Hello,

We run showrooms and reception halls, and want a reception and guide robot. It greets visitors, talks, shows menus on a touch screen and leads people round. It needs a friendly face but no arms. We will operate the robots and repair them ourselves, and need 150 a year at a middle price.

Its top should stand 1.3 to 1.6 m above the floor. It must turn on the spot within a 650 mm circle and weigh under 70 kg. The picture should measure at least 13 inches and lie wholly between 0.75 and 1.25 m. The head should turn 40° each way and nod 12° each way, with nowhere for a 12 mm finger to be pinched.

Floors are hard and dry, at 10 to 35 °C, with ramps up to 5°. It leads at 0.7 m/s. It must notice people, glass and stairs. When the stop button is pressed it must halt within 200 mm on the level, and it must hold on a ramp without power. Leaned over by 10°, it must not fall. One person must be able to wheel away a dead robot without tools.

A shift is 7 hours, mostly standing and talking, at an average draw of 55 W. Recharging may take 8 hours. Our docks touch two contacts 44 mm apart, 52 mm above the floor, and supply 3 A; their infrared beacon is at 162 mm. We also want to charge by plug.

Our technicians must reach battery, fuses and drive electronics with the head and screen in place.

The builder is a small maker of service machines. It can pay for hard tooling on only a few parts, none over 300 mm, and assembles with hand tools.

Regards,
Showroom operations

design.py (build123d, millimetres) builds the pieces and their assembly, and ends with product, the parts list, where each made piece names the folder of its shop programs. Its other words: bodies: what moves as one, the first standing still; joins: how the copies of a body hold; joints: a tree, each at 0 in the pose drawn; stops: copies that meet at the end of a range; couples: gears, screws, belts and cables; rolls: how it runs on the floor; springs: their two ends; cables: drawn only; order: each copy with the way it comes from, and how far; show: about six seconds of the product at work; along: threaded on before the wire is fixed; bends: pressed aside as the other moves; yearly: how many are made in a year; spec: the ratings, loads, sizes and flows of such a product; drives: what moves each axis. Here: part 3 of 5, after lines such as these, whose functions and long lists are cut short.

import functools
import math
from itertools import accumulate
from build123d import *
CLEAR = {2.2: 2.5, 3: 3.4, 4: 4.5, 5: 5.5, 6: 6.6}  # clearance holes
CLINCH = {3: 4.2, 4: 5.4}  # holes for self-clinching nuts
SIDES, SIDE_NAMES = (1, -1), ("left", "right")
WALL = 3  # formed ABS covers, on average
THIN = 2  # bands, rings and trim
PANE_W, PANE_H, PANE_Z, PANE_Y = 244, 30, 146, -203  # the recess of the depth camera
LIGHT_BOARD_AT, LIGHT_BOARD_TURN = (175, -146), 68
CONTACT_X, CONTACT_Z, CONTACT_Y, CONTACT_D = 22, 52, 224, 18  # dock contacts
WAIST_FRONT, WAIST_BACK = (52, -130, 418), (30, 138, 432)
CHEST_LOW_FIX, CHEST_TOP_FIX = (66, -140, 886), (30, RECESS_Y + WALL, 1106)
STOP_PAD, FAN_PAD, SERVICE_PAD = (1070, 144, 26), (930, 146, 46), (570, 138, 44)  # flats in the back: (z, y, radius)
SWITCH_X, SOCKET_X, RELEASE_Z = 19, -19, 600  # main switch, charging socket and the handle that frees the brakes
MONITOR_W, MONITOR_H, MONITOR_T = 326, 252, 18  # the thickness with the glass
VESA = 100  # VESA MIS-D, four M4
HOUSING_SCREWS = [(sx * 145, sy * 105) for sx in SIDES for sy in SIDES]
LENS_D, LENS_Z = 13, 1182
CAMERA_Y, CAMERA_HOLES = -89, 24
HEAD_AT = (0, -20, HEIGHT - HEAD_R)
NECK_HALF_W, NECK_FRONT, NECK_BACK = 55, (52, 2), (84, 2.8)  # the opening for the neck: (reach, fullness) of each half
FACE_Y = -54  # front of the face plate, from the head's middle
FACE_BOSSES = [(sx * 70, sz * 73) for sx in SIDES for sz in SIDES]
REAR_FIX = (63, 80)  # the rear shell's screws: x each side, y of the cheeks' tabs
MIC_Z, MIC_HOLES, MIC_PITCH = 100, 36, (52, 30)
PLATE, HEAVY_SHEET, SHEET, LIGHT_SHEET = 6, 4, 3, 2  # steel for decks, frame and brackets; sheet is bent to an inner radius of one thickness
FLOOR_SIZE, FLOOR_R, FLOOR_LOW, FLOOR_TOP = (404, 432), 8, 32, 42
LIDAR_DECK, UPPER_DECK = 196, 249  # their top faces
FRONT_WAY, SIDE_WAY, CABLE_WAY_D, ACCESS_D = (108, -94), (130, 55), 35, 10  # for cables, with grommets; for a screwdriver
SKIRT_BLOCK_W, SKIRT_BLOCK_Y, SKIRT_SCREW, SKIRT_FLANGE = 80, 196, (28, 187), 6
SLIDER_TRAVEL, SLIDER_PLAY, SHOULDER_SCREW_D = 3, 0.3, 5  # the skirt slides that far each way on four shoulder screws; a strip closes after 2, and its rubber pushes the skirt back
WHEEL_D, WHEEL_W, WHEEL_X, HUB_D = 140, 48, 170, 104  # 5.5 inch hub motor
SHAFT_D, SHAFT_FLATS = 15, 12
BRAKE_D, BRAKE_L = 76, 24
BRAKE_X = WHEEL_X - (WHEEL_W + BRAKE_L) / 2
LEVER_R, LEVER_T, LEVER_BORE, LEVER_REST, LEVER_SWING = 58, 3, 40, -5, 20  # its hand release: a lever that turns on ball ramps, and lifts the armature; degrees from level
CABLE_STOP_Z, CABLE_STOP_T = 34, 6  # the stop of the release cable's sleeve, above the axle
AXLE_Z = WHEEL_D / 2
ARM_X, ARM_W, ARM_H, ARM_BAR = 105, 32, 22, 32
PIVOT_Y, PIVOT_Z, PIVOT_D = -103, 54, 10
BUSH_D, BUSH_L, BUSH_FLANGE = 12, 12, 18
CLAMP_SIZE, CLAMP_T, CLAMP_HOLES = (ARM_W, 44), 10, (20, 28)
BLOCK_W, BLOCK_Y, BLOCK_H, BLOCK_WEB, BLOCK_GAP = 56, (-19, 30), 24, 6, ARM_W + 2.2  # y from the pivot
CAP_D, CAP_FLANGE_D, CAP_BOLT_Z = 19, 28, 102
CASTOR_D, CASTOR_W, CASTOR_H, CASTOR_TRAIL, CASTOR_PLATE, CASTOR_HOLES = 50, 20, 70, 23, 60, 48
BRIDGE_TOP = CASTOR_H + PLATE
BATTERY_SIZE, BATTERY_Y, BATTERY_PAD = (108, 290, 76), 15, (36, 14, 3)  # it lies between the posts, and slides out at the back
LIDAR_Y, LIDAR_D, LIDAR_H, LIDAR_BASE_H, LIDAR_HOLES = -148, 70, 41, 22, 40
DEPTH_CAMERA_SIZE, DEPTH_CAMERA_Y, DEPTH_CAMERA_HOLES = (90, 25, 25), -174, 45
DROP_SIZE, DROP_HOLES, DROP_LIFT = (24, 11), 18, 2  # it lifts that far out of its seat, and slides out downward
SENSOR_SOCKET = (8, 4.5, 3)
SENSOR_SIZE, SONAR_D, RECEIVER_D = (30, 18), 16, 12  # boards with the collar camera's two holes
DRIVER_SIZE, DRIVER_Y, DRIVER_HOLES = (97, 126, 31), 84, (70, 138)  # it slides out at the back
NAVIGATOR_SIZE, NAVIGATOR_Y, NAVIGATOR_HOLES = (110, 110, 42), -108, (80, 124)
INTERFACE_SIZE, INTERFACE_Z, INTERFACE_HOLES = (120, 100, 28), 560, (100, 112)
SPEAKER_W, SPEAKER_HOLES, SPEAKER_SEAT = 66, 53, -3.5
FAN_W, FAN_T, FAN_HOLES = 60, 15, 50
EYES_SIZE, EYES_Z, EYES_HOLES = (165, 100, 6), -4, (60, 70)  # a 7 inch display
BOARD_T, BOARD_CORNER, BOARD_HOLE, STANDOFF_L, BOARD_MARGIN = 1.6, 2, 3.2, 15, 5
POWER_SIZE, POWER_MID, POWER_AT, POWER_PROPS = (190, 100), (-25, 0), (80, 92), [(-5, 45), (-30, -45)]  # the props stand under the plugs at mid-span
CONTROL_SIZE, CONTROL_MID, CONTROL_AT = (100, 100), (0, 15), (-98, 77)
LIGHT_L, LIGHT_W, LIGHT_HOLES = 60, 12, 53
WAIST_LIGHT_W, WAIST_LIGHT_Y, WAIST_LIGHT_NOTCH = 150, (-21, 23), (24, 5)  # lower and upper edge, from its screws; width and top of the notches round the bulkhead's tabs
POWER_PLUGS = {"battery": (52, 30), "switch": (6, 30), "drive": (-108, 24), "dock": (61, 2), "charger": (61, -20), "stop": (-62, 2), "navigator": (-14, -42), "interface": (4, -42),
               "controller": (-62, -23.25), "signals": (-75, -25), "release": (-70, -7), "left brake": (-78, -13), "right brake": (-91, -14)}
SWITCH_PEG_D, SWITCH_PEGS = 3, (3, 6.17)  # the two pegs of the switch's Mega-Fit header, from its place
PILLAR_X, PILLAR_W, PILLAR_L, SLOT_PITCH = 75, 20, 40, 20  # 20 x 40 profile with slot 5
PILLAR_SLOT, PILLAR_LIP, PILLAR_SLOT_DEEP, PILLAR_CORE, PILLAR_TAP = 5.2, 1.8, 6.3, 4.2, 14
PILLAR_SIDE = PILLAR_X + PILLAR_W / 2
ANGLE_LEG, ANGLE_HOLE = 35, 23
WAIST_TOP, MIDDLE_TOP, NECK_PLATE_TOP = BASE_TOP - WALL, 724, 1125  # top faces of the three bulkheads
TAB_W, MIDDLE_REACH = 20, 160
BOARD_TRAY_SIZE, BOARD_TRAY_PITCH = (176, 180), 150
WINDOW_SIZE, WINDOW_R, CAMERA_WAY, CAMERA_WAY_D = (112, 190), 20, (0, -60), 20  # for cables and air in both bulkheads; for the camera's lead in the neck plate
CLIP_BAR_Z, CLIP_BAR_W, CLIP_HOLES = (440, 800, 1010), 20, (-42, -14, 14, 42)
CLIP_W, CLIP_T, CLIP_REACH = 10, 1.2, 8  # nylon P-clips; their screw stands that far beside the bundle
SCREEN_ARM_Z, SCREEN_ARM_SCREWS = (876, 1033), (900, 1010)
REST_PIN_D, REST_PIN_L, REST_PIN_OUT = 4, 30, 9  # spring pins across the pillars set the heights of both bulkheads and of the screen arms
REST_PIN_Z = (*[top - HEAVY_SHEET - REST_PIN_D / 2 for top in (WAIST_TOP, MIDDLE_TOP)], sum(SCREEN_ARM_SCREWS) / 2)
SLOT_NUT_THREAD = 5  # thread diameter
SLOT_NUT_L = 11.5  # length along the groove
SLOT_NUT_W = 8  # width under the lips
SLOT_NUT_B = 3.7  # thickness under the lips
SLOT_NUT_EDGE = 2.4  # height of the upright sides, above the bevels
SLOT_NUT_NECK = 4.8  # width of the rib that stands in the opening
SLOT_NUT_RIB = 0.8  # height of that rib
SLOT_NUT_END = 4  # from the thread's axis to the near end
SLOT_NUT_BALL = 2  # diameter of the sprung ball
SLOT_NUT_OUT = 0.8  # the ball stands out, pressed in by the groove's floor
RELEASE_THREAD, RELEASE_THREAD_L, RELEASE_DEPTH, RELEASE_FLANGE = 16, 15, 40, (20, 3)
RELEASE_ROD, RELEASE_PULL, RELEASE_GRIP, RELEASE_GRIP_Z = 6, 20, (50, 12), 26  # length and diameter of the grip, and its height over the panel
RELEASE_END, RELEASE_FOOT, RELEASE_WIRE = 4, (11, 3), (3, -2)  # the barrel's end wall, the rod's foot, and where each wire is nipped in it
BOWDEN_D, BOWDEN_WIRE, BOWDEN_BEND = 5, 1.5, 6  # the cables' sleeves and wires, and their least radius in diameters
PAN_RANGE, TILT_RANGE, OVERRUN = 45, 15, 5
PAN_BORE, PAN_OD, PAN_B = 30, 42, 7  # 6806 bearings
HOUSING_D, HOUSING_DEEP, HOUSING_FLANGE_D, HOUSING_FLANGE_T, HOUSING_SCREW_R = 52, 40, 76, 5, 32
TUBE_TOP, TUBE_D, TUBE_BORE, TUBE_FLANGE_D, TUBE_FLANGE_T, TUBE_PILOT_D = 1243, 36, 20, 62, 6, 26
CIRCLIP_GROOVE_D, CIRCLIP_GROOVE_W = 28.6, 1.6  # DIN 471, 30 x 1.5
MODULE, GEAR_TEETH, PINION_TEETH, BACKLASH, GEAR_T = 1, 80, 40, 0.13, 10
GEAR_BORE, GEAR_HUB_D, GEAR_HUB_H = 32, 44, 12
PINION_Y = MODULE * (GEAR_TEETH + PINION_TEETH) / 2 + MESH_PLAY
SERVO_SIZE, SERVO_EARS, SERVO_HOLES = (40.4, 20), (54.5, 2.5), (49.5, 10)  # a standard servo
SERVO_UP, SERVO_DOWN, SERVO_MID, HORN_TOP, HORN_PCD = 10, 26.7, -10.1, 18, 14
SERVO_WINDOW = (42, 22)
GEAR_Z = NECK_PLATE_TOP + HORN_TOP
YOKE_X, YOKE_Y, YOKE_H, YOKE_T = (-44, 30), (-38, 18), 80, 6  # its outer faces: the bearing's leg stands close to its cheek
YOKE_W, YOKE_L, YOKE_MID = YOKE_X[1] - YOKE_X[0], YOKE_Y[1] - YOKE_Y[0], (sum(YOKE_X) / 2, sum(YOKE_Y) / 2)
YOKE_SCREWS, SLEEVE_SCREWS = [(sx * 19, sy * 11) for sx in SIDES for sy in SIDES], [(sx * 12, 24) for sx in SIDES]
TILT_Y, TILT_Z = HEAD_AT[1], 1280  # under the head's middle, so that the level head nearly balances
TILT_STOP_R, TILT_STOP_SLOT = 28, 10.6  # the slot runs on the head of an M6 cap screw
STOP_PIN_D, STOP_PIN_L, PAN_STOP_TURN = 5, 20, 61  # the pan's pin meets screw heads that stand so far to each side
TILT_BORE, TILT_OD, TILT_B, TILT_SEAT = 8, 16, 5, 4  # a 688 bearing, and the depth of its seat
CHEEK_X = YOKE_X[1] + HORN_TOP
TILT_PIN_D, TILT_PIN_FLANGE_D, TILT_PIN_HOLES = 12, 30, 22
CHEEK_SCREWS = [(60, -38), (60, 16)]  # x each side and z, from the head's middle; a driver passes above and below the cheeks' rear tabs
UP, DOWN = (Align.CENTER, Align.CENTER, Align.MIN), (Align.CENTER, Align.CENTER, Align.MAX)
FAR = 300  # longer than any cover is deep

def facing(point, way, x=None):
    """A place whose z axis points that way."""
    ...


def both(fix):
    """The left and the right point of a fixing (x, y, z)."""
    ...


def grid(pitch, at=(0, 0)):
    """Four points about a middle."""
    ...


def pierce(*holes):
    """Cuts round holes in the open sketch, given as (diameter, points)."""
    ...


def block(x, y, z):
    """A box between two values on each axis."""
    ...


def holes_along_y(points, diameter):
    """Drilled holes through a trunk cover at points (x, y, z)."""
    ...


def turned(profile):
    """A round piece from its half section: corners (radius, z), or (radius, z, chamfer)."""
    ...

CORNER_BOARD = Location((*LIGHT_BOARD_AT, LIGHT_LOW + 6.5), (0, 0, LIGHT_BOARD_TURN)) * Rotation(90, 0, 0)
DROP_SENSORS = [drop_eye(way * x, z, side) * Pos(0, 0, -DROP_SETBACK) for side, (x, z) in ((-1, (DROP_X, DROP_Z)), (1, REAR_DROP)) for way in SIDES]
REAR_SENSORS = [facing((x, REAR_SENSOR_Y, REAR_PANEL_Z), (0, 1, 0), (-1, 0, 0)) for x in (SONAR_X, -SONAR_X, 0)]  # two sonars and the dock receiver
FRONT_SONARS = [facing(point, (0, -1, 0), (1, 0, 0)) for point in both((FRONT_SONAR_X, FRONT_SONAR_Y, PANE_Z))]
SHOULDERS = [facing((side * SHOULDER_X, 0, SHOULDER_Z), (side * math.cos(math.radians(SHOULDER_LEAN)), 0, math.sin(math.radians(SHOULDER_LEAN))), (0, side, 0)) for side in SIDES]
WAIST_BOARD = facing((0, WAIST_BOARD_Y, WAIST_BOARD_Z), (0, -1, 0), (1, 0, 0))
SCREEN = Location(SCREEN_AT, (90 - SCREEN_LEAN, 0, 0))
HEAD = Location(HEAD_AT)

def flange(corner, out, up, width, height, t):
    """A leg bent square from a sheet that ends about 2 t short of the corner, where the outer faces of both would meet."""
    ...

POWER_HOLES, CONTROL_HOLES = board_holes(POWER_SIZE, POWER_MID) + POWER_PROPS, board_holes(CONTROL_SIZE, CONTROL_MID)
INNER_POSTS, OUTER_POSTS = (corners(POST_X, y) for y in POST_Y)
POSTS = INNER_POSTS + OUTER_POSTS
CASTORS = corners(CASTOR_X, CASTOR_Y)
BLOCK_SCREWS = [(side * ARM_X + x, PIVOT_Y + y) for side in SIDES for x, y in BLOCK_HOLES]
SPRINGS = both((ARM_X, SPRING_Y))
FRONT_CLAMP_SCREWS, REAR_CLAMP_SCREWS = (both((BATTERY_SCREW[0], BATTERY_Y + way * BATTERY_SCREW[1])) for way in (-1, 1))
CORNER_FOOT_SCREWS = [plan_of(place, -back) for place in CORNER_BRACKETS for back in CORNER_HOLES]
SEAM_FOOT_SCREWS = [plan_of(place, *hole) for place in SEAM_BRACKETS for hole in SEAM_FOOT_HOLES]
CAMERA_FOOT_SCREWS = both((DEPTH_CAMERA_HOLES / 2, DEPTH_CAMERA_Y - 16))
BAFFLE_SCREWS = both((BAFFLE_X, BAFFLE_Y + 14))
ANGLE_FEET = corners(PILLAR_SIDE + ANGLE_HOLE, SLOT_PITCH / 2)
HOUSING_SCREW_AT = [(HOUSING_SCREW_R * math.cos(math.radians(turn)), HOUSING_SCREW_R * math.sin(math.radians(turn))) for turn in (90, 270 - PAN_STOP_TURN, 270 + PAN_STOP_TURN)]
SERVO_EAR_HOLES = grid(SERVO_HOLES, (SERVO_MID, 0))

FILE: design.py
def make_clip_bar():
    """It spans the pillars and carries the cables' clips."""
    with BuildPart() as bar:
        with BuildSketch():
            RectangleRounded(BOARD_TRAY_SIZE[0], CLIP_BAR_W, 4)
            pierce((CLEAR[5], both((PILLAR_X, 0))), (CLEAR[4], [(x, 0) for x in CLIP_HOLES]))
        extrude(amount=SHEET)
    return bar.part


@functools.cache
def make_left_screen_arm():
    """It lies on the pillar's outer face, and carries the monitor and the chest shell's lower screw."""
    t, reach = SHEET, VESA / 2 + 10
    x, (low, high), (_, tab_y, tab_z) = PILLAR_SIDE + t, SCREEN_ARM_Z, CHEST_LOW_FIX
    behind = lambda up, back: tuple((SCREEN * Pos(0, up, -MONITOR_T - back)).position)[1:]
    with BuildPart() as arm:
        with BuildSketch(Plane.YZ.offset(PILLAR_SIDE)):
            Polygon((PILLAR_L / 2, low), (PILLAR_L / 2, high), behind(reach, 60), behind(reach, 2 * t), behind(-reach, 2 * t), behind(-reach, 46),
                    (tab_y + 2 * t, tab_z + TAB_W / 2 + t), (tab_y + 2 * t, low), align=None)
            with Locations((-75, (low + high) / 2 + 5)):
                RectangleRounded(70, 90, 15, mode=Mode.SUBTRACT)
            pierce((CLEAR[5], [(way * SLOT_PITCH / 2, z) for way in SIDES for z in SCREEN_ARM_SCREWS]), (REST_PIN_D + 0.2, [(0, REST_PIN_Z[2])]))
        extrude(amount=t, dir=(1, 0, 0))
        add(flange((x, *behind(0, 0)), Plane(SCREEN).z_dir, (-1, 0, 0), 2 * reach, x - VESA / 2 + 10, t))
        add(flange((x, tab_y, tab_z), (0, -1, 0), (-1, 0, 0), TAB_W, x - CHEST_LOW_FIX[0] + 9, t))
        with Locations(*[SCREEN * Pos(VESA / 2, way * VESA / 2, -MONITOR_T) for way in SIDES]):
            Hole(CLEAR[4] / 2, t + 1)
        add(holes_along_y([CHEST_LOW_FIX], CLINCH[4]), mode=Mode.SUBTRACT)
    return arm.part


def make_right_screen_arm():
    with BuildPart() as arm:
        add(make_left_screen_arm())
        mirror(about=Plane.YZ, mode=Mode.REPLACE)
    return arm.part


# ---------------------------------------------------------------- neck and head frame

HOUSING_TOP, HOUSING_LOW = NECK_PLATE_TOP + HOUSING_FLANGE_T, NECK_PLATE_TOP - HOUSING_DEEP
GEAR_SCREW_Z = GEAR_Z - GEAR_HUB_H / 2
TUBE_LOW = HOUSING_LOW - 6
HORN_HOLES = grid((HORN_PCD / math.sqrt(2), HORN_PCD / math.sqrt(2)))
TILT_AT = (TILT_Y - HEAD_AT[1], TILT_Z - HEAD_AT[2])  # the tilt axis (y, z), from the head's middle
CHEEK_FIXINGS = [point for fix in CHEEK_SCREWS for point in both(fix)]


def make_bearing_housing():
    """z = 0 on the neck plate."""
    top, low, seat, lip = HOUSING_FLANGE_T, -HOUSING_DEEP, PAN_OD / 2, PAN_OD / 2 - 2
    outside = [(HOUSING_D / 2, low, 0.5), (HOUSING_D / 2, 0), (HOUSING_FLANGE_D / 2, 0), (HOUSING_FLANGE_D / 2, top, 0.5)]
    with BuildPart() as housing:
        add(turned([*outside, (seat, top, 0.4), (seat, top - PAN_B), (lip, top - PAN_B), (lip, low + PAN_B), (seat, low + PAN_B), (seat, low, 0.4)]))
        with Locations(*[(x, y, top) for x, y in HOUSING_SCREW_AT]):
            Hole(CLEAR[4] / 2, top)
    return housing.part


def neck_tube_profile():
    groove, seat, gear = HOUSING_LOW - 0.05, PAN_BORE / 2, (GEAR_BORE - 0.04) / 2
    flange_low, pilot = TUBE_TOP - TUBE_FLANGE_T, (TUBE_PILOT_D - 0.06) / 2
    profile = [(TUBE_BORE / 2, TUBE_LOW, 1), (seat, TUBE_LOW, 0.6), (seat, groove - CIRCLIP_GROOVE_W), (CIRCLIP_GROOVE_D / 2, groove - CIRCLIP_GROOVE_W), (CIRCLIP_GROOVE_D / 2, groove), (seat, groove),
               (seat, HOUSING_TOP), (gear, HOUSING_TOP, 0.3), (gear, GEAR_Z + GEAR_T), (TUBE_D / 2, GEAR_Z + GEAR_T), (TUBE_D / 2, flange_low),
               (TUBE_FLANGE_D / 2, flange_low), (TUBE_FLANGE_D / 2, TUBE_TOP, 0.5), (pilot, TUBE_TOP), (pilot, TUBE_TOP + 4, 0.5), (TUBE_BORE / 2, TUBE_TOP + 4, 1)]
    return [(r, z - TUBE_TOP, *rest) for r, z, *rest in profile]


def make_neck_tube():
    """z = 0 on its flange."""
    with BuildPart() as tube:
        add(turned(neck_tube_profile()))
        with Locations(*YOKE_SCREWS, *SLEEVE_SCREWS):
            Hole(2, TUBE_FLANGE_T + 1)
        with Locations(facing((GEAR_BORE / 2, 0, GEAR_SCREW_Z - TUBE_TOP), (1, 0, 0))):
            Hole(2, GEAR_BORE / 2)
    return tube.part


def gear_outline(teeth):
    """Involute teeth of 20 degrees, the first on +x."""
    pitch, pressure = MODULE * teeth / 2, math.radians(20)
    base, root, tip = pitch * math.cos(pressure), pitch - 1.25 * MODULE, pitch + MODULE
    involute = lambda angle: math.tan(angle) - angle
    flank = lambda r: (math.pi * MODULE / 2 - BACKLASH) / (2 * pitch) + involute(pressure) - involute(math.acos(min(base / r, 1)))
    at = lambda r, angle: (r * math.cos(angle), r * math.sin(angle))
    edges = []
    for k in range(teeth):
        middle, following = 2 * math.pi * k / teeth, 2 * math.pi * (k + 1) / teeth
        rise, fall = ([at(r, middle + way * flank(r)) for r in (root, pitch, tip)] for way in (-1, 1))
        edges += [Edge.make_three_point_arc(*rise), Edge.make_line(rise[2], fall[2]), Edge.make_three_point_arc(*fall[::-1]), Edge.make_line(fall[0], at(root, following - flank(root)))]
    return Face(Wire(edges))


def make_pan_gear():
    with BuildPart() as gear:
        extrude(gear_outline(GEAR_TEETH), GEAR_T)
        Cylinder(GEAR_HUB_D / 2, GEAR_HUB_H, align=DOWN)
        with Locations((0, 0, GEAR_T)):
            CounterSinkHole(GEAR_BORE / 2, GEAR_BORE / 2 + 0.5, None, 90)
        with Locations((0, -HOUSING_SCREW_R, GEAR_T)):  # the stop pin's seat
            Hole(STOP_PIN_D / 2)
        with Locations(facing((GEAR_HUB_D / 2, 0, -GEAR_HUB_H / 2), (1, 0, 0))):
            CounterSinkHole(CLEAR[4] / 2, 4.5, GEAR_HUB_D / 2, 90)
    return gear.part


def make_pan_pinion():
    with BuildPart() as pinion:
        extrude(gear_outline(PINION_TEETH), GEAR_T)
        with Locations((0, 0, GEAR_T)):
            Hole(3.5)
            with Locations(*HORN_HOLES):
                Hole(CLEAR[3] / 2)
    return pinion.part


TILT_SERVO = facing((YOKE_X[1], TILT_Y, TILT_Z), (1, 0, 0), (0, 0, -1))


def make_yoke():
    """z = 0 on the neck tube's flange."""
    servo, axis = Pos(0, 0, -TUBE_TOP) * TILT_SERVO, TILT_Z - TUBE_TOP
    with BuildPart() as yoke:
        with Locations(YOKE_MID):
            Box(YOKE_W, YOKE_L, YOKE_H, align=UP)
            with Locations((0, 0, YOKE_T)):
                Box(YOKE_W - 2 * YOKE_T, YOKE_L, YOKE_H, align=UP, mode=Mode.SUBTRACT)
        with Locations((0, 0, YOKE_T)):
            Hole(TUBE_PILOT_D / 2)
            with Locations(*YOKE_SCREWS):
                Hole(CLEAR[4] / 2)
        with BuildSketch(Plane(servo)):
            with Locations((SERVO_MID, 0)):
                RectangleRounded(*SERVO_WINDOW, 2)
            with Locations(*SERVO_EAR_HOLES):
                Circle(2)
        extrude(amount=-YOKE_T, mode=Mode.SUBTRACT)
        with Locations(facing((YOKE_X[0], TILT_Y, axis), (-1, 0, 0))):
            CounterSinkHole(TILT_OD / 2, TILT_OD / 2 + 0.3, TILT_SEAT, 90)
            Hole(TILT_OD / 2 - 1, YOKE_T)
        with Locations(facing((YOKE_X[0], TILT_Y, axis + TILT_STOP_R), (-1, 0, 0))):
            Hole(3, YOKE_T)
    return yoke.part


TILT_PIN_REACH = CHEEK_X + LIGHT_SHEET + YOKE_X[0] - TILT_B + TILT_SEAT


def tilt_pin_profile():
    r, journal = (TILT_PIN_D - 0.04) / 2, TILT_BORE / 2
    return [(0, -3), (TILT_PIN_FLANGE_D / 2, -3, 0.5), (TILT_PIN_FLANGE_D / 2, 0), (r, 0), (r, TILT_PIN_REACH, 0.8), (journal, TILT_PIN_REACH), (journal, TILT_PIN_REACH + TILT_B + 1, 0.5), (0, TILT_PIN_REACH + TILT_B + 1)]


def make_tilt_pin():
    with BuildPart() as pin:
        add(turned(tilt_pin_profile()))
        with GridLocations(TILT_PIN_HOLES, 0, 2, 1):
            Hole(CLEAR[3] / 2, 3)
    return pin.part


def cheek(side):
    """One side of the head's frame, from the face plate past the tilt axis to the rear shell; about the head's middle."""
    t, front, back = LIGHT_SHEET, FACE_Y + LIGHT_SHEET, REAR_FIX[1]
    (y, z), low, high = TILT_AT, CHEEK_SCREWS[0][1] - 10, CHEEK_SCREWS[1][1] + 10
    with BuildPart() as plate:
        with BuildSketch(Plane.YZ.offset(side * CHEEK_X)) as web:
            Polygon((front + 2 * t, high), (front + 2 * t, low), (y - 14, z - 16), (y + 14, z - 16), (back - 2 * t, -9), (back - 2 * t, 9), (back - 20, high), align=None)
            fillet(web.vertices().group_by(Axis.Y)[0], 12)
            with Locations((10, -7)):
                SlotOverall(70, 20, mode=Mode.SUBTRACT)
        extrude(amount=t, dir=(side, 0, 0))
        add(flange((side * CHEEK_X, front, (low + high) / 2), (0, -1, 0), (side, 0, 0), high - low, 20, t))
        add(flange((side * CHEEK_X, back, 0), (0, 1, 0), (side, 0, 0), 18, REAR_FIX[0] - CHEEK_X + 7, t))
        add(holes_along_y([(side * x, front, height) for x, height in CHEEK_SCREWS], CLEAR[3]) + holes_along_y([(side * REAR_FIX[0], back, 0)], CLINCH[3]), mode=Mode.SUBTRACT)
    return plate.part


def make_servo_cheek():
    with BuildPart() as plate:
        add(cheek(1))
        with BuildSketch(Plane.YZ.offset(CHEEK_X)):
            with Locations(TILT_AT):
                Circle(3)
                with Locations(*HORN_HOLES):
                    Circle(CLEAR[3] / 2)
        extrude(amount=LIGHT_SHEET, dir=(1, 0, 0), mode=Mode.SUBTRACT)
    return plate.part


def make_bearing_cheek():
    swing = TILT_RANGE + OVERRUN
    with BuildPart() as plate:
        add(cheek(-1))
        with BuildSketch(Plane.YZ.offset(-CHEEK_X)):
            with Locations(TILT_AT):
                Circle(TILT_PIN_D / 2)
                with GridLocations(TILT_PIN_HOLES, 0, 2, 1):
                    Circle(CLINCH[3] / 2)
                SlotArc(Edge.make_circle(TILT_STOP_R, start_angle=90 - swing, end_angle=90 + swing), TILT_STOP_SLOT)  # its ends are the tilt's stops
        extrude(amount=LIGHT_SHEET, dir=(-1, 0, 0), mode=Mode.SUBTRACT)
    return plate.part


def make_face_plate():
    with BuildPart() as plate:
        with BuildSketch():
            RectangleRounded(*[2 * size + 10 for size in FACE_BOSSES[0]], 5)
            with Locations((0, EYES_Z)):
                RectangleRounded(70, 44, 8, mode=Mode.SUBTRACT)
            with Locations((0, 58)):
                SlotOverall(96, 18, mode=Mode.SUBTRACT)
            with Locations((0, -52)):  # it swings down over the sleeve's guard
                RectangleRounded(2 * NECK_HALF_W + 4, 60, 8, align=(Align.CENTER, Align.MAX), mode=Mode.SUBTRACT)
            pierce((CLEAR[3], FACE_BOSSES + grid(EYES_HOLES, (0, EYES_Z))), (CLINCH[3], CHEEK_FIXINGS))
        extrude(amount=LIGHT_SHEET)
    return plate.part

# ---------------------------------------------------------------- circuit boards (bare)


def board(size, holes, hole, middle=(0, 0)):
    with BuildPart() as bare:
        with BuildSketch():
            with Locations(middle):
                RectangleRounded(*size, BOARD_CORNER)
            pierce((hole, holes))
        extrude(amount=BOARD_T)
    return bare.part


def make_power_board():
    x, y = POWER_PLUGS["switch"]
    with BuildPart() as bare:
        add(board(POWER_SIZE, POWER_HOLES, BOARD_HOLE, POWER_MID))
        with Locations(*[(x + SWITCH_PEGS[0], y + way * SWITCH_PEGS[1], BOARD_T) for way in SIDES]):
            Hole(SWITCH_PEG_D / 2)
    return bare.part


def make_controller_board():
    return board(CONTROL_SIZE, CONTROL_HOLES, BOARD_HOLE, CONTROL_MID)


def make_light_board():
    return board((LIGHT_L, LIGHT_W), both((LIGHT_HOLES / 2, 0)), CLEAR[2.2])


def make_waist_light_board():
    """Its top bar and its legs lie behind the lit border."""
    (low, top), (notch_w, notch_top) = WAIST_LIGHT_Y, WAIST_LIGHT_NOTCH
    with BuildPart() as bare:
        with BuildSketch() as plan:
            with Locations((0, (low + top) / 2)):
                Rectangle(WAIST_LIGHT_W, top - low)
            with Locations(*both((WAIST_FRONT[0], notch_top))):
                Rectangle(notch_w, FAR, align=(Align.CENTER, Align.MAX), mode=Mode.SUBTRACT)
            fillet(plan.vertices(), BOARD_CORNER)
            pierce((CLEAR[2.2], both((LIGHT_HOLES / 2, 0))))
        extrude(amount=BOARD_T)
    return bare.part


# ---------------------------------------------------------------- bought units, to their catalogue sizes

MONITOR_HOLES = HOUSING_SCREWS + grid((VESA, VESA))
HEADS = {"ISO4762": {3: (5.5, 3), 4: (7, 4), 5: (8.5, 5), 6: (10, 6)}, "ISO7380": {3: (5.7, 1.65), 4: (7.6, 2.2), 5: (9.5, 2.75), 6: (10.5, 3.3)},
         "ISO10642": {4: (8.96, 2.48)}, "TAPPING": {2.2: (4.2, 1.8), 2.9: (5.5, 2.4)}}  # diameter and height


def ring(bore, outside, height, low=0):
    return turned([(bore / 2, low), (outside / 2, low), (outside / 2, low + height), (bore / 2, low + height)])


@functools.cache
def make_screw(name):
    """A screw by its standard's name, such as ISO4762 M6x20."""
    standard, size = name.split()
    d, length = map(float, size.lstrip("M").split("x"))
    r, (across, high) = d / 2, HEADS[standard][d]
    tip = [(0, -length), (0.1 * d, -length), (r, 0.8 * d - length)] if standard == "TAPPING" else [(0, -length), (r, -length, 0.11 * d)]
    head = {"ISO4762": [(r, 0), (across / 2, 0), (across / 2, high, 0.07 * d), (0, high)], "ISO10642": [(r, -high), (across / 2, 0), (0, 0)]}.get(
        standard, [(r, 0), (across / 2, 0), (across / 2, 0.2 * high), (0.42 * across, 0.6 * high), (0.26 * across, high), (0, high)])
    with BuildPart() as screw:
        add(turned(tip + head))
        with BuildSketch(Plane.XY.offset(head[-1][1])):
            RegularPolygon(0.4 * d if standard == "ISO4762" else 0.3 * d, 6, major_radius=False)
        extrude(amount=-0.55 * high, mode=Mode.SUBTRACT)
    return screw.part


def make_nut(d, flats, height):
    with BuildPart() as nut:
        with BuildSketch():
            RegularPolygon(flats / 2, 6, major_radius=False)
            Circle(d / 2, mode=Mode.SUBTRACT)
        extrude(amount=height)
    return nut.part


def make_lock_nut(d, flats, height, overall):
    with BuildPart() as nut:
        add(make_nut(d, flats, height))
        add(ring(d, 0.92 * flats, overall - height, height))  # the nylon insert in its collar
    return nut.part


def make_clinch_nut(d, across, height):
    """z = 0 on the sheet's far face."""
    return turned([(d / 2, -0.9), (CLINCH[d] / 2, -0.9), (CLINCH[d] / 2, 0), (across / 2, 0), (across / 2, height), (d / 2, height)])


TAG_T, TAG_END = 0.75, facing((17, 0, 1.65), (1, 0, 0))


def make_ring_tag():
    with BuildPart() as tag:
        with BuildSketch():
            Circle(4)
            Rectangle(8, 2.8, align=(Align.MIN, Align.CENTER))
            Circle(2.65, mode=Mode.SUBTRACT)
        extrude(amount=TAG_T)
        with Locations(TAG_END):
            Cylinder(2.15, 10, align=DOWN)
    return tag.part


def make_cable_clip(bundle):
    """The cables run along y; the screw stands on +x."""
    middle, screw = bundle / 2 + CLIP_T, bundle / 2 + CLIP_REACH
    with BuildPart() as clip:
        with BuildSketch(Plane.XZ):
            Rectangle(screw + 5, 2 * CLIP_T, align=Align.MIN)
            with Locations((0, middle)):
                Circle(middle)
                Circle(bundle / 2, mode=Mode.SUBTRACT)
        extrude(amount=CLIP_W / 2, both=True)
        with Locations((screw, 0, 2 * CLIP_T)):
            Hole(2.2)
    return clip.part


def make_standoff(d, flats, length, stud):
    with BuildPart() as standoff:
        with BuildSketch():
            RegularPolygon(flats / 2, 6, major_radius=False)
        extrude(amount=length)
        Cylinder(d / 2, stud, align=DOWN)
        with Locations((0, 0, length)):
            Hole(d / 2, stud)
    return standoff.part


def make_spring_pin(d, length):
    wall = d / 5
    with BuildPart() as pin:
        Cylinder(d / 2, length, align=DOWN)
        chamfer(pin.edges().filter_by(GeomType.CIRCLE), wall, wall / 2)
        Cylinder(d / 2 - wall, length, align=DOWN, mode=Mode.SUBTRACT)
        with Locations((0, -d / 2, 0)):
            Box(0.12 * d, d, length, align=DOWN, mode=Mode.SUBTRACT)
    return pin.part


def make_shoulder_screw():
    """z = 0 where its shoulder seats."""
    r, top = SHOULDER_SCREW_D / 2, SKIRT_FLANGE + 4
    with BuildPart() as screw:
        add(turned([(0, -8), (2, -8, 0.4), (2, -2), (1.5, -2), (1.5, 0), (r, 0), (r, SKIRT_FLANGE), (4.5, SKIRT_FLANGE), (4.5, top, 0.4), (0, top)]))
        with BuildSketch(Plane.XY.offset(top)):
            RegularPolygon(1.25, 6, major_radius=False)
        extrude(amount=-2, mode=Mode.SUBTRACT)
    return screw.part


def make_grommet(d, plate, bore, rim):
    """For a hole of d; z = 0 on top of its plate."""
    lip = 2.2
    half = [(bore / 2, lip, 1), (rim / 2, lip, 1), (rim / 2, 0), (d / 2, 0)]
    return turned([*half, *[(r, -plate - z, *rest) for r, z, *rest in half[::-1]]])


def make_edge_strip():
    """A rubber channel on the edge of a bulkhead's window; z = 0 on top of the plate."""
    wall, grip = 1.5, 5
    with BuildPart() as strip:
        for low, thick, out in ((-HEAVY_SHEET - wall, wall, grip), (-HEAVY_SHEET, HEAVY_SHEET, 0), (0, wall, grip)):
            with BuildSketch(Plane.XY.offset(low)):
                for grow, mode in ((out, Mode.ADD), (-wall, Mode.SUBTRACT)):
                    RectangleRounded(*[side + 2 * grow for side in WINDOW_SIZE], WINDOW_R + grow, mode=mode)
            extrude(amount=thick)
    return strip.part


def make_slot_nut_nut():
    low = SLOT_NUT_W / 2 - (SLOT_NUT_B - SLOT_NUT_EDGE)  # half the width of the underside, between 45 degree bevels
    with BuildPart() as nut:
        with BuildSketch(Plane.YZ.offset(-SLOT_NUT_END)):
            with BuildLine():
                Polyline((-SLOT_NUT_W / 2, 0), (-SLOT_NUT_W / 2, -SLOT_NUT_EDGE), (-low, -SLOT_NUT_B), (low, -SLOT_NUT_B), (SLOT_NUT_W / 2, -SLOT_NUT_EDGE), (SLOT_NUT_W / 2, 0),
                         (SLOT_NUT_NECK / 2, 0), (SLOT_NUT_NECK / 2, SLOT_NUT_RIB), (-SLOT_NUT_NECK / 2, SLOT_NUT_RIB), (-SLOT_NUT_NECK / 2, 0), close=True)
            make_face()
        extrude(amount=SLOT_NUT_L)
        with Locations((SLOT_NUT_L - SLOT_NUT_END - SLOT_NUT_BALL / 2 - 0.6, 0, SLOT_NUT_BALL / 2 - SLOT_NUT_B - SLOT_NUT_OUT)):
            Sphere(SLOT_NUT_BALL / 2)  # the sprung ball, which presses on the groove's floor
        Cylinder(SLOT_NUT_THREAD / 2, 4 * SLOT_NUT_B, mode=Mode.SUBTRACT)
    return nut.part


def make_bush():
    return turned([(PIVOT_D / 2, 1 - BUSH_L), (BUSH_D / 2, 1 - BUSH_L, 0.3), (BUSH_D / 2, 0), (BUSH_FLANGE / 2, 0), (BUSH_FLANGE / 2, 1), (PIVOT_D / 2, 1, 0.5)])


def make_e_clip():
    with BuildPart() as clip:
        with BuildSketch():
            Circle(8)
            Circle(4, mode=Mode.SUBTRACT)
            Polygon((0, -2.6), (9, -6), (9, 6), (0, 2.6), align=None, mode=Mode.SUBTRACT)
        extrude(amount=1)
    return clip.part


def make_circlip():
    inner = CIRCLIP_GROOVE_D / 2
    with BuildPart() as clip:
        with BuildSketch():
            with Locations((0, 0.7)):
                Circle(inner + 2.8)
            with Locations(*both((4.1, -inner - 1.5))):
                RectangleRounded(4, 6, 1)
            Circle(inner, mode=Mode.SUBTRACT)
            Rectangle(4.2, 30, align=(Align.CENTER, Align.MAX), mode=Mode.SUBTRACT)
            pierce((2, both((4.1, -inner - 2.4))))
        extrude(amount=1.5)
    return clip.part


def make_inner_ring(bore, outside, width):
    return ring(bore, bore + 0.33 * (outside - bore), width)


def make_outer_ring(bore, outside, width):
    """With the balls and seals."""
    seal, lip = (bore + 0.33 * (outside - bore)) / 2 + 0.05, (outside - 0.33 * (outside - bore)) / 2
    return turned([(seal, 0.3), (lip, 0.3), (lip, 0), (outside / 2, 0), (outside / 2, width), (lip, width), (lip, width - 0.3), (seal, width - 0.3)])


SHAFT_END = ARM_X - ARM_W / 2 - WHEEL_X


def make_hub_motor_stator():
    """About the wheel's middle, z outward; its lead leaves through the shaft."""
    with BuildPart() as stator:
        add(turned([(3.5, SHAFT_END), (SHAFT_D / 2, SHAFT_END, 0.5), (SHAFT_D / 2, -15), (HUB_D / 2 - 7, -15), (HUB_D / 2 - 7, 15), (SHAFT_D / 2, 15), (SHAFT_D / 2, 21), (0, 21), (0, -15), (3.5, -15)]))
        add([block((-10, 10), (way * SHAFT_FLATS / 2, way * 10), (SHAFT_END, SHAFT_END + ARM_W + 0.1)) for way in SIDES], mode=Mode.SUBTRACT)
    return stator.part


def make_hub_motor_brake():
    """Its coil body is fast on the shaft, and its disc turns with the hub."""
    inner, middle = -WHEEL_W / 2 - BRAKE_L, BRAKE_X - WHEEL_X
    with BuildPart() as brake:
        add(turned([(SHAFT_D / 2, inner), (BRAKE_D / 2, inner, 1), (BRAKE_D / 2, -WHEEL_W / 2 - 0.2, 1), (SHAFT_D / 2, -WHEEL_W / 2 - 0.2)]))
        add(ring(LEVER_BORE - 0.1, FAR, LEVER_T + 0.2, middle - LEVER_T / 2 - 0.1), mode=Mode.SUBTRACT)  # the lever's seat
    return brake.part


LEVER_EYE = Vector(LEVER_R, 0).rotate(Axis.Z, LEVER_REST)


def make_brake_lever():
    """About the brake's middle; x runs forward and y up."""
    with BuildPart() as lever:
        with BuildSketch():
            SlotCenterPoint(LEVER_EYE / 2, LEVER_EYE, 10)
            Circle(BRAKE_D / 2 - 2)
            pierce((LEVER_BORE, [(0, 0)]), (4, [LEVER_EYE]))
        extrude(amount=LEVER_T / 2, both=True)
    return lever.part


def make_brake_cable_stop():
    """It stands on the brake's rim, over the lever's eye."""
    with BuildPart() as stop:
        with BuildSketch():
            Polygon((0, 0), (LEVER_R - 12, CABLE_STOP_Z), (LEVER_R + 6, CABLE_STOP_Z), (LEVER_R + 6, CABLE_STOP_Z + CABLE_STOP_T), (20, CABLE_STOP_Z + CABLE_STOP_T), align=None)
            Circle(BRAKE_D / 2, mode=Mode.SUBTRACT)
        extrude(amount=6, both=True)
        with Locations(facing((LEVER_EYE.X, CABLE_STOP_Z + CABLE_STOP_T, 0), (0, 1, 0))):
            Hole(1.25, CABLE_STOP_T)
    return stop.part


def make_hub_motor_rotor():
    side, bore, gap = WHEEL_W / 2, SHAFT_D / 2 + 0.05, HUB_D / 2 - 6.5
    return turned([(bore, -side), (20, -side), (HUB_D / 2, 4 - side), (HUB_D / 2, side - 4), (20, side), (0, side), (0, 21.1), (bore, 21.1), (bore, 15.2), (gap, 15.2), (gap, -15.2), (bore, -15.2)])


def make_tyre():
    with BuildPart() as tyre:
        with BuildSketch(Plane.XZ) as section:
            with Locations(((WHEEL_D + HUB_D) / 4, 0)):
                Rectangle((WHEEL_D - HUB_D) / 2, WHEEL_W - 4)
            fillet(section.vertices().group_by(Axis.X)[-1], 9)
            with Locations((WHEEL_D / 2, -6), (WHEEL_D / 2, 6)):
                Rectangle(4, 2.5, mode=Mode.SUBTRACT)
        revolve(axis=Axis.Z)
    return tyre.part


CASTOR_AXLE = Location((-CASTOR_TRAIL, 0, CASTOR_D / 2 - CASTOR_H), (90, 0, 0))


def make_castor_plate():
    with BuildPart() as plate:
        with BuildSketch():
            RectangleRounded(CASTOR_PLATE, CASTOR_PLATE, 5)
            pierce((6.2, grid((CASTOR_HOLES, CASTOR_HOLES))))
        extrude(amount=-2)
        add(turned([(0, -1), (14.4, -1), (14.4, -2), (18.4, -5.9), (4, -5.9), (4, -12.1), (5.8, -12.1), (3.6, -14), (0, -14)]))  # upper race and king pin
    return plate.part


def make_castor_fork():
    with BuildPart() as fork:
        with BuildSketch(Plane.YZ):
            with Locations((0, -10 - CASTOR_H)):
                RectangleRounded(29, 2 * CASTOR_H, 5)
                RectangleRounded(25, 2 * CASTOR_H - 4, 3, mode=Mode.SUBTRACT)
        extrude(amount=CASTOR_D, both=True)
        with BuildSketch(Plane.XZ) as side:
            axle = CASTOR_D / 2 - CASTOR_H
            Polygon((20, -9), (-20, -9), (-CASTOR_TRAIL - 9, axle - 8), (-CASTOR_TRAIL + 3, axle - 8), (20, -18), align=None)
            fillet(side.vertices().group_by(Axis.Y)[0], 6)
        extrude(amount=CASTOR_D, both=True, mode=Mode.INTERSECT)
        add(turned([(4, -10.5), (20, -10.5), (18.4, -6), (4, -6)]))  # lower race
        Cylinder(4.1, 30, mode=Mode.SUBTRACT)
        with Locations(CASTOR_AXLE):
            Cylinder(3, 30)
            with Locations((0, 0, 16.4), (0, 0, -16.4)):
                Cylinder(5, 4)
    return fork.part


def make_castor_wheel():
    half = [(3.1, 12.3), (7.4, 12.3), (7.4, 4), (16.5, 4), (16.5, CASTOR_W / 2), (CASTOR_D / 2, CASTOR_W / 2, 2.5)]
    return turned([*[(r, -z, *rest) for r, z, *rest in half], *half[::-1]])


BATTERY_GLANDS = [facing((side * 38, BATTERY_SIZE[1] / 2 + 6, 40), (0, 1, 0)) for side in SIDES]  # power and data


def make_battery():
    with BuildPart() as pack:
        Box(*BATTERY_SIZE, align=UP)
        fillet(pack.edges(), 4)
        with Locations(*BATTERY_GLANDS):
            Cylinder(7, 6, align=DOWN)
    return pack.part


def boxed_unit(size, holes, sockets):
    """A finned case on a flange with four holes; sockets: the places of its plugs."""
    with BuildPart() as unit:
        with BuildSketch():
            RectangleRounded(max(size[0], holes[0] + 12), max(size[1], holes[1] + 12), 3)
            pierce((CLEAR[4], grid(holes)))
        extrude(amount=2)
        Box(*size, align=UP)
        with Locations((0, 0, size[2])):
            with GridLocations(size[0] / 11, 0, 10, 1):
                Box(size[0] / 22, size[1], 8, mode=Mode.SUBTRACT)
        with Locations(*sockets):
            Box(13, 9, 4, align=UP)
    return unit.part


def sockets_along(size, way, places, z=12):
    """Sockets on the side of a case that looks along y."""
    return [facing((x, way * size[1] / 2, z), (0, way, 0), (1, 0, 0)) for x in places]


DRIVER_SOCKETS = dict(zip(("supply", "bus"), sockets_along(DRIVER_SIZE, 1, (22, -22), 14))) | {
    f"{name} motor": facing((side * DRIVER_SIZE[0] / 2, SIDE_WAY[1] - DRIVER_Y, 22), (side, 0, 0), (0, 1, 0)) for name, side in zip(SIDE_NAMES, SIDES)}
NAVIGATOR_SOCKETS = dict(zip(("supply", "network", "controller"), sockets_along(NAVIGATOR_SIZE, 1, (22, 0, -22), 22))) | {
    name: facing((side * NAVIGATOR_SIZE[0] / 2, 18, 28), (side, 0, 0), (0, 1, 0)) for name, side in (("lidar", 1), ("camera", -1))}
INTERFACE_SOCKETS = dict(zip(("supply", "network"), sockets_along(INTERFACE_SIZE, -1, (-20, 0)))) | dict(
    zip(("left speaker", "monitor", "head", "camera", "right speaker"), sockets_along(INTERFACE_SIZE, 1, (-36, -18, 0, 18, 36))))


def make_motor_driver():
    return boxed_unit(DRIVER_SIZE, DRIVER_HOLES, DRIVER_SOCKETS.values())


def make_navigation_computer():
    return boxed_unit(NAVIGATOR_SIZE, NAVIGATOR_HOLES, NAVIGATOR_SOCKETS.values())


def make_interface_computer():
    return boxed_unit(INTERFACE_SIZE, INTERFACE_HOLES, INTERFACE_SOCKETS.values())


def make_lidar():
    with BuildPart() as lidar:
        add(turned([(0, 0), (LIDAR_D / 2, 0), (LIDAR_D / 2, LIDAR_BASE_H, 2), (LIDAR_D / 2 - 8, LIDAR_BASE_H), (LIDAR_D / 2 - 8, LIDAR_H - 2.5), (0, LIDAR_H - 2.5)]))
        with GridLocations(LIDAR_HOLES, LIDAR_HOLES, 2, 2):
            Cylinder(1.5, 6, align=UP, mode=Mode.SUBTRACT)
    return lidar.part


def make_lidar_window():
    r = LIDAR_D / 2 - 3
    return turned([(r - 2, LIDAR_BASE_H), (r, LIDAR_BASE_H), (r - 1, LIDAR_H, 1), (0, LIDAR_H), (0, LIDAR_H - 2), (r - 3, LIDAR_H - 2)])


def make_depth_camera():
    """It looks along z."""
    with BuildPart() as camera:
        with BuildSketch():
            SlotOverall(*DEPTH_CAMERA_SIZE[:2])
        extrude(amount=DEPTH_CAMERA_SIZE[2])
        with GridLocations(DEPTH_CAMERA_HOLES, 0, 2, 1):
            Cylinder(1.5, 5, align=UP, mode=Mode.SUBTRACT)
        with Locations(*[(x, 0, DEPTH_CAMERA_SIZE[2]) for x in (-32, -11, 18, 32)]):
            Hole(4.5, 0.6)
    return camera.part


def sensor_board(size, pitch):
    """It looks along z; z = 0 on the front of its board, which has its socket on the back, at the lower edge."""
    with BuildPart() as sensor:
        with BuildSketch():
            RectangleRounded(*size, 2)
            pierce((CLEAR[2.2], both((pitch / 2, 0))))
        extrude(amount=-BOARD_T)
        with Locations((0, -size[1] / 2, -BOARD_T)):
            Box(*SENSOR_SOCKET, align=(Align.CENTER, Align.MIN, Align.MAX))
    return sensor.part


def make_drop_sensor():
    with BuildPart() as sensor:
        add(sensor_board(DROP_SIZE, DROP_HOLES))
        Box(4.9, 2.5, 1.6, align=UP)
    return sensor.part


def make_sonar():
    with BuildPart() as sensor:
        add(sensor_board(SENSOR_SIZE, CAMERA_HOLES))
        add(turned([(0, 0), (SONAR_D / 2, 0), (SONAR_D / 2, 11, 0.5), (0, 11)]))
    return sensor.part


def make_dock_receiver():
    with BuildPart() as sensor:
        add(sensor_board(SENSOR_SIZE, CAMERA_HOLES))
        add(turned([(0, 0), (RECEIVER_D / 2, 0), (RECEIVER_D / 2, 14, 2.5), (0, 14)]))
    return sensor.part


def make_collar_camera():
    """It looks along z; z = 0 on the lens's side of its board."""
    with BuildPart() as camera:
        with BuildSketch():
            RectangleRounded(*SENSOR_SIZE, 2)
            pierce((CLEAR[2.2], both((CAMERA_HOLES / 2, 0))))
        extrude(amount=-BOARD_T)
        add(turned([(0, 0), (LENS_D / 2, 0), (LENS_D / 2, 16.5, 0.6), (3.5, 16.5), (3, 15.7), (0, 16.2)]))  # M12 lens in its holder
    return camera.part


def make_eye_display():
    """z = 0 on the face plate."""
    with BuildPart() as display:
        with Locations((0, 0, 3)):
            Box(*EYES_SIZE, align=UP)
        with GridLocations(*EYES_HOLES, 2, 2):
            Cylinder(3, 3, align=UP)
            Cylinder(1.5, 5, align=UP, mode=Mode.SUBTRACT)
        with Locations((0, 0, 3)):  # its driver, with a USB hub
            Box(60, 36, 8, align=DOWN)
    return display.part


def make_microphone_array():
    with BuildPart() as array:
        add(board((MIC_PITCH[0] + 8, MIC_PITCH[1] + 8), both((MIC_HOLES / 2, 0)), CLEAR[2.2]))
        with Locations((0, 0, BOARD_T)):
            with GridLocations(*MIC_PITCH, 2, 2):
                Box(3.8, 3, 1.1, align=UP)
        Box(12, 8, 4, align=DOWN)
    return array.part


def make_speaker():
    """The sound goes to +z; z = 0 on the flange's front."""
    with BuildPart() as speaker:
        with BuildSketch():
            RectangleRounded(SPEAKER_W, SPEAKER_W, 8)
            Circle(28, mode=Mode.SUBTRACT)
            pierce((3.6, grid((SPEAKER_HOLES, SPEAKER_HOLES))))
        extrude(amount=-0.8)
        add(turned([(0, -33.8), (21.5, -33.8), (21.5, -30.8), (22.5, -30.8), (22.5, -22.8), (21.5, -22.8), (21.5, -19.8), (25.5, -19.8), (29.9, -0.4), (27, -0.4), (24, 1.5), (22, 0), (9.6, -15), (0, -12)]))
    return speaker.part


def make_fan():
    """The air leaves at z = 0."""
    with BuildPart() as fan:
        with BuildSketch():
            RectangleRounded(FAN_W, FAN_W, 4)
            pierce((FAN_W - 3, [(0, 0)]), (4.3, grid((FAN_HOLES, FAN_HOLES))))
        extrude(amount=FAN_T)
        Cylinder(14.5, FAN_T - 0.5, align=UP)
        with PolarLocations(21.5, 3):  # struts
            Box(15, 3.8, 2.4, align=UP)
        with Locations((0, 0, 8.5)):
            with PolarLocations(20.3, 7):  # blades
                Box(13.4, 13, 1, rotation=(42, 0, 0))
    return fan.part


def make_stop_button():
    """z = 0 on the panel's front."""
    return turned([(0, -13), (11, -13), (11, 0), (14.75, 0), (14.75, 11, 1.2), (0, 11)])


def make_stop_button_head():
    return turned([(0, 11), (9, 11), (9, 20), (17, 20), (20, 27), (20, 33), (16, 37), (8, 39), (0, 39)])


def make_stop_button_contacts():
    with BuildPart() as contacts:
        with Locations((0, 0, -13)):
            Box(29.5, 29.5, 6, align=DOWN)
            with GridLocations(10, 0, 2, 1):
                Box(9.7, 38, 34, align=DOWN)
    return contacts.part


def make_main_switch():
    """z = 0 on the panel's front."""
    with BuildPart() as switch:
        add(turned([(0, -26), (9, -26), (9, -16), (11, -16), (11, 0), (12.5, 0), (12.5, 2, 1), (8.5, 2), (8.5, 1), (8, 1), (8, 2.4), (0, 2.4)]))
        with Locations((0, 3.5, -26), (0, -3.5, -26)):
            Box(6.3, 0.8, 8, align=DOWN)
    return switch.part


def make_brake_release_body():
    """z = 0 on the panel's front. Both cables and the lead of its contact leave at the far end."""
    r, bore, (flange_d, flange_h) = RELEASE_THREAD / 2, RELEASE_ROD / 2 + 0.05, RELEASE_FLANGE
    room, low = RELEASE_FOOT[0] / 2 + 0.05, RELEASE_END - RELEASE_DEPTH
    high = low + RELEASE_FOOT[1] + RELEASE_PULL
    with BuildPart() as body:
        add(turned([(0, -RELEASE_DEPTH), (r - 1, -RELEASE_DEPTH), (r - 1, -RELEASE_THREAD_L), (r, -RELEASE_THREAD_L), (r, 0), (flange_d / 2, 0), (flange_d / 2, flange_h, 0.8), (bore, flange_h),
                    (bore, high), (room, high), (room, low), (0, low)]))
        with Locations(*both((*RELEASE_WIRE, low))):
            Hole(BOWDEN_WIRE / 2 + 0.25, RELEASE_END)
    return body.part


def make_brake_release_handle():
    with BuildPart() as handle:
        with Locations(facing((0, 0, RELEASE_GRIP_Z), (1, 0, 0))):
            Cylinder(RELEASE_GRIP[1] / 2, RELEASE_GRIP[0])
        fillet(handle.edges().filter_by(GeomType.CIRCLE), 4)
        with Locations((0, 0, RELEASE_GRIP_Z)):
            Cylinder(RELEASE_ROD / 2, RELEASE_GRIP_Z + RELEASE_DEPTH - RELEASE_END, align=DOWN)
        add(Solid.make_cylinder(RELEASE_FOOT[0] / 2, RELEASE_FOOT[1], Plane.XY.offset(RELEASE_END - RELEASE_DEPTH)))
    return handle.part


def make_charging_socket():
    """GX16; z = 0 on the panel's back."""
    with BuildPart() as socket:
        add(turned([(0, -7.5), (8, -7.5), (8, -2.5), (9.5, -2.5), (9.5, 0), (8, 0), (8, 11.5, 0.4), (6.6, 11.5), (6.6, 1), (0, 1)]))
        with Locations((0, 0, -12)):
            with PolarLocations(3.8, 3, start_angle=90):
                Cylinder(1, 21.5, align=UP)
    return socket.part


def make_servo_case():
    """z = 0 under its ears, on the output's axis."""
    with BuildPart() as case:
        with BuildSketch(Plane.XY.offset(-SERVO_DOWN)):
            with Locations((SERVO_MID, 0)):
                RectangleRounded(*SERVO_SIZE, 1)
        extrude(amount=SERVO_DOWN + SERVO_UP)
        with BuildSketch():
            with Locations((SERVO_MID, 0)):
                RectangleRounded(SERVO_EARS[0], SERVO_SIZE[1], 1.6)
            pierce((4.4, SERVO_EAR_HOLES))
        extrude(amount=SERVO_EARS[1])
        with Locations((0, 0, SERVO_UP)):
            Cylinder(6.5, 1.6, align=UP)
            Cylinder(3, 8, mode=Mode.SUBTRACT)
    return case.part


def make_servo_output():
    """The splined shaft with its aluminium disc horn."""
    with BuildPart() as output:
        add(turned([(0, SERVO_UP - 3.9), (2.95, SERVO_UP - 3.9), (2.95, SERVO_UP + 1.7), (4.5, SERVO_UP + 1.7), (4.5, HORN_TOP - 3), (10, HORN_TOP - 3), (10, HORN_TOP), (0, HORN_TOP)]))
        with Locations(*[(x, y, HORN_TOP) for x, y in HORN_HOLES]):
            Hole(1.5, 3)
    return output.part


# ---------------------------------------------------------------- where the copies stand

HERE = Location()
ABOVE, BELOW, AHEAD, BEHIND, LEFT, RIGHT = (0, 0, 1), (0, 0, -1), (0, -1, 0), (0, 1, 0), (1, 0, 0), (-1, 0, 0)
FLIP = Rotation(180, 0, 0)


def over(points, z, frame=HERE):
    """Upright places at points (x, y) of a frame."""
    return [frame * Pos(x, y, z) for x, y in points]


def under(points, z, frame=HERE):
    return [place * FLIP for place in over(points, z, frame)]


def on_tabs(fix, wall):
    """The two screws that hold a cover of that thickness to the frame's tabs."""
    return [facing(point, (0, point[1], 0)) * Pos(0, 0, wall) for point in both(fix)]


def on_pillars(heights, out):
    """Places over the slots in the pillars' outer faces."""
    return [facing((side * (PILLAR_SIDE + out), way * SLOT_PITCH / 2, z), (side, 0, 0), ABOVE) for z in heights for side in SIDES for way in SIDES]


def each(frames, places):
    return [frame * place for frame in frames for place in places]


def copies(piece, places):
    return [place * piece for place in places]


ENDS = [HERE, Rotation(0, 0, 180)]  # a piece and its twin, turned half round
CASTOR_PLACES = [place * Rotation(0, 0, -90) for place in over(CASTORS, CASTOR_H)]
ARMS = over(both((ARM_X, PIVOT_Y)), PIVOT_Z)
PIVOTS = [facing((side * (ARM_X - BLOCK_W / 2), PIVOT_Y, PIVOT_Z), (side, 0, 0), ABOVE) for side in SIDES]
WHEELS = [facing((side * WHEEL_X, 0, AXLE_Z), (side, 0, 0), BEHIND) for side in SIDES]
BRAKES = [facing(point, RIGHT, AHEAD) for point in both((BRAKE_X, 0, AXLE_Z))]
BATTERY = Pos(0, BATTERY_Y, BRIDGE_TOP + LIGHT_SHEET)
BATTERY_CLAMPS = each([BATTERY], ENDS)
LIDAR, DRIVER, NAVIGATOR = Pos(0, LIDAR_Y, LIDAR_DECK), Pos(0, DRIVER_Y, LIDAR_DECK), Pos(0, NAVIGATOR_Y, UPPER_DECK)
DEPTH_CAMERA = facing((0, DEPTH_CAMERA_Y, PANE_Z), AHEAD, LEFT)
CONTACTS = [facing(point, BEHIND) for point in both((CONTACT_X, CONTACT_Y, CONTACT_Z))]
CONTACT_NUTS = [facing((x, y - 5, z), AHEAD, ABOVE) for x, y, z in both((CONTACT_X, CONTACT_Y, CONTACT_Z))]
RING_TAGS = each(CONTACT_NUTS, [Pos(0, 0, 2.5)])
POWER_BOARD, CONTROL_BOARD = over([POWER_AT, CONTROL_AT], UPPER_DECK + STANDOFF_L)
LIGHT_BOARDS = [CORNER_BOARD, Location((-LIGHT_BOARD_AT[0], LIGHT_BOARD_AT[1], CORNER_BOARD.position.Z), (0, 0, -LIGHT_BOARD_TURN)) * Rotation(90, 0, 0), WAIST_BOARD]
ANGLE_LEVELS = (UPPER_DECK, WAIST_TOP, MIDDLE_TOP)
BOARD_TRAY = facing((0, PILLAR_L / 2, INTERFACE_Z), BEHIND, RIGHT)
INTERFACE = BOARD_TRAY * Pos(0, 0, SHEET)
TRAY_SCREWS = grid((2 * PILLAR_X, BOARD_TRAY_PITCH))
CLIP_BARS = [facing((0, PILLAR_L / 2, z), BEHIND, RIGHT) for z in CLIP_BAR_Z]
CLIPS = {  # (bar, x of its screw, bundle's diameter, side: 1 behind the bar)
    "lower riser": (0, CLIP_HOLES[0], 8, -1), "computer": (0, CLIP_HOLES[2], 8, 1), "power": (0, CLIP_HOLES[3], 12, 1),
    "upper riser": (1, CLIP_HOLES[0], 8, -1), "chest": (1, CLIP_HOLES[2], 12, 1), "neck": (2, CLIP_HOLES[2], 8, -1)}
CLIP_SEATS = {name: facing((x, PILLAR_L / 2 + SHEET * (side > 0), CLIP_BAR_Z[bar]), (0, side, 0), (x, 0, 0)) for name, (bar, x, _, side) in CLIPS.items()}
CLIP_PLACES = {name: CLIP_SEATS[name] * Pos(-bundle / 2 - CLIP_REACH, 0, 0) for name, (_, _, bundle, _) in CLIPS.items()}
SPEAKERS = each(SHOULDERS, [Pos(0, 0, THIN + SPEAKER_SEAT)])
STOP_BUTTON = facing((0, STOP_PAD[1], STOP_PAD[0]), BEHIND, LEFT)
FAN = facing((0, FAN_PAD[1] - WALL, FAN_PAD[0]), AHEAD, LEFT)
MAIN_SWITCH = facing((SWITCH_X, SERVICE_PAD[1], SERVICE_PAD[0]), BEHIND, LEFT)
SOCKET = facing((SOCKET_X, SERVICE_PAD[1] - WALL, SERVICE_PAD[0]), BEHIND, LEFT)
RELEASE = facing((0, SERVICE_PAD[1], RELEASE_Z), BEHIND, LEFT)
REST_PINS = [facing((side * (PILLAR_SIDE + REST_PIN_OUT), 0, z), (side, 0, 0), (0, side, 0)) for z in REST_PIN_Z for side in SIDES]
PAN_BEARINGS = [Pos(0, 0, HOUSING_TOP - PAN_B), Pos(0, 0, HOUSING_LOW)]
PINION = Location((0, PINION_Y, NECK_PLATE_TOP), (0, 0, 180 / PINION_TEETH))  # a gap faces the gear's tooth
TILT_BEARING = facing((YOKE_X[0] + TILT_SEAT - TILT_B, TILT_Y, TILT_Z), LEFT, BEHIND)
TILT_PIN = TILT_BEARING * Pos(0, 0, -TILT_PIN_REACH)
FACE_PLATE = HEAD * facing((0, FACE_Y + LIGHT_SHEET, 0), AHEAD, LEFT)
EYES = FACE_PLATE * Pos(0, EYES_Z, LIGHT_SHEET)
MICROPHONES = HEAD * Pos(0, 0, MIC_Z)
REAR_SLOTS = over(TRAY_SCREWS, 0, BOARD_TRAY) + each(CLIP_BARS, over(both((PILLAR_X, 0)), 0))
SLOT_NUTS = on_pillars([z + ANGLE_HOLE for z in ANGLE_LEVELS] + list(SCREEN_ARM_SCREWS), -PILLAR_LIP) + each(REAR_SLOTS, [Pos(0, 0, -PILLAR_LIP) * Rotation(0, 0, 90)])
CLINCH_NUTS = {
    4: under(grid(INTERFACE_HOLES), 0, BOARD_TRAY) + each(on_tabs(CHEST_LOW_FIX, -SHEET), [FLIP]),
    3: over(CHEEK_FIXINGS, LIGHT_SHEET, FACE_PLATE) + each(each([HEAD], on_tabs((*REAR_FIX, 0), -LIGHT_SHEET)), [FLIP]) + over(both((TILT_PIN_HOLES / 2, 0)), LIGHT_SHEET, TILT_PIN)}
LOCK_NUTS = {
    5: each(RING_TAGS, [Pos(0, 0, TAG_T)]) + [place for z in ANGLE_LEVELS[1:] for place in under(ANGLE_FEET, z - HEAVY_SHEET)],
    4: over(grid((FAN_HOLES, FAN_HOLES)), FAN_T, FAN) + each(CLIP_SEATS.values(), [Pos(0, 0, -SHEET) * FLIP])}
INSERTS = [facing(point, BEHIND) for point in both(WAIST_FRONT)]

SCREWS = {  # what they hold: (the screw, its places)
    "pivot blocks": ("ISO4762 M5x30", over(BLOCK_SCREWS, FLOOR_TOP + BLOCK_H)),
    **{f"{side} shaft clamp": ("ISO4762 M5x20", over(grid(CLAMP_HOLES, (x, 0)), AXLE_Z + SHAFT_FLATS / 2 + CLAMP_T)) for side, x in (("left", ARM_X), ("right", -ARM_X))},
    "springs": ("ISO4762 M6x70", over(SPRINGS, CAP_BOLT_Z)),
    **{f"{end} castors": ("ISO7380 M6x8", each([p for p in CASTOR_PLACES if p.position.Y * way > 0], under(grid((CASTOR_HOLES, CASTOR_HOLES)), -2))) for end, way in (("front", -1), ("rear", 1))},
    **{f"{end} battery clamp": ("ISO4762 M5x12", over(points, BRIDGE_TOP + 2 * LIGHT_SHEET)) for end, points in (("front", FRONT_CLAMP_SCREWS), ("rear", REAR_CLAMP_SCREWS))},

    **{f"drop sensor {k}": ("TAPPING 2.2x6.5", under(both((DROP_HOLES / 2, 0)), -BOARD_T, place)) for k, place in enumerate(DROP_SENSORS)},
    **{job: ("TAPPING 2.2x6.5", each(places, under(both((CAMERA_HOLES / 2, 0)), -BOARD_T))) for job, places in (("rear sensors", REAR_SENSORS), ("front sonars", FRONT_SONARS))},
    "posts": ("ISO4762 M6x55", under(POSTS, FLOOR_LOW)),
    "corner brackets": ("ISO7380 M4x8", over(CORNER_FOOT_SCREWS, BRIDGE_TOP + HEAVY_SHEET)),
    "seam brackets": ("ISO4762 M4x10", over(SEAM_FOOT_SCREWS, LIDAR_DECK + HEAVY_SHEET)),
    "depth camera": ("ISO7380 M3x6", under(both((DEPTH_CAMERA_HOLES / 2, 0)), -LIGHT_SHEET, DEPTH_CAMERA)),
    "camera bracket": ("ISO7380 M4x8", over(CAMERA_FOOT_SCREWS, BRIDGE_TOP + LIGHT_SHEET)),
    "lidar": ("ISO4762 M3x10", under(grid((LIDAR_HOLES, LIDAR_HOLES)), -PLATE, LIDAR)),
    "lidar deck": ("ISO4762 M6x16", over(OUTER_POSTS, LIDAR_DECK)),
    "baffle": ("ISO7380 M4x8", over(BAFFLE_SCREWS, LIDAR_DECK + LIGHT_SHEET)),
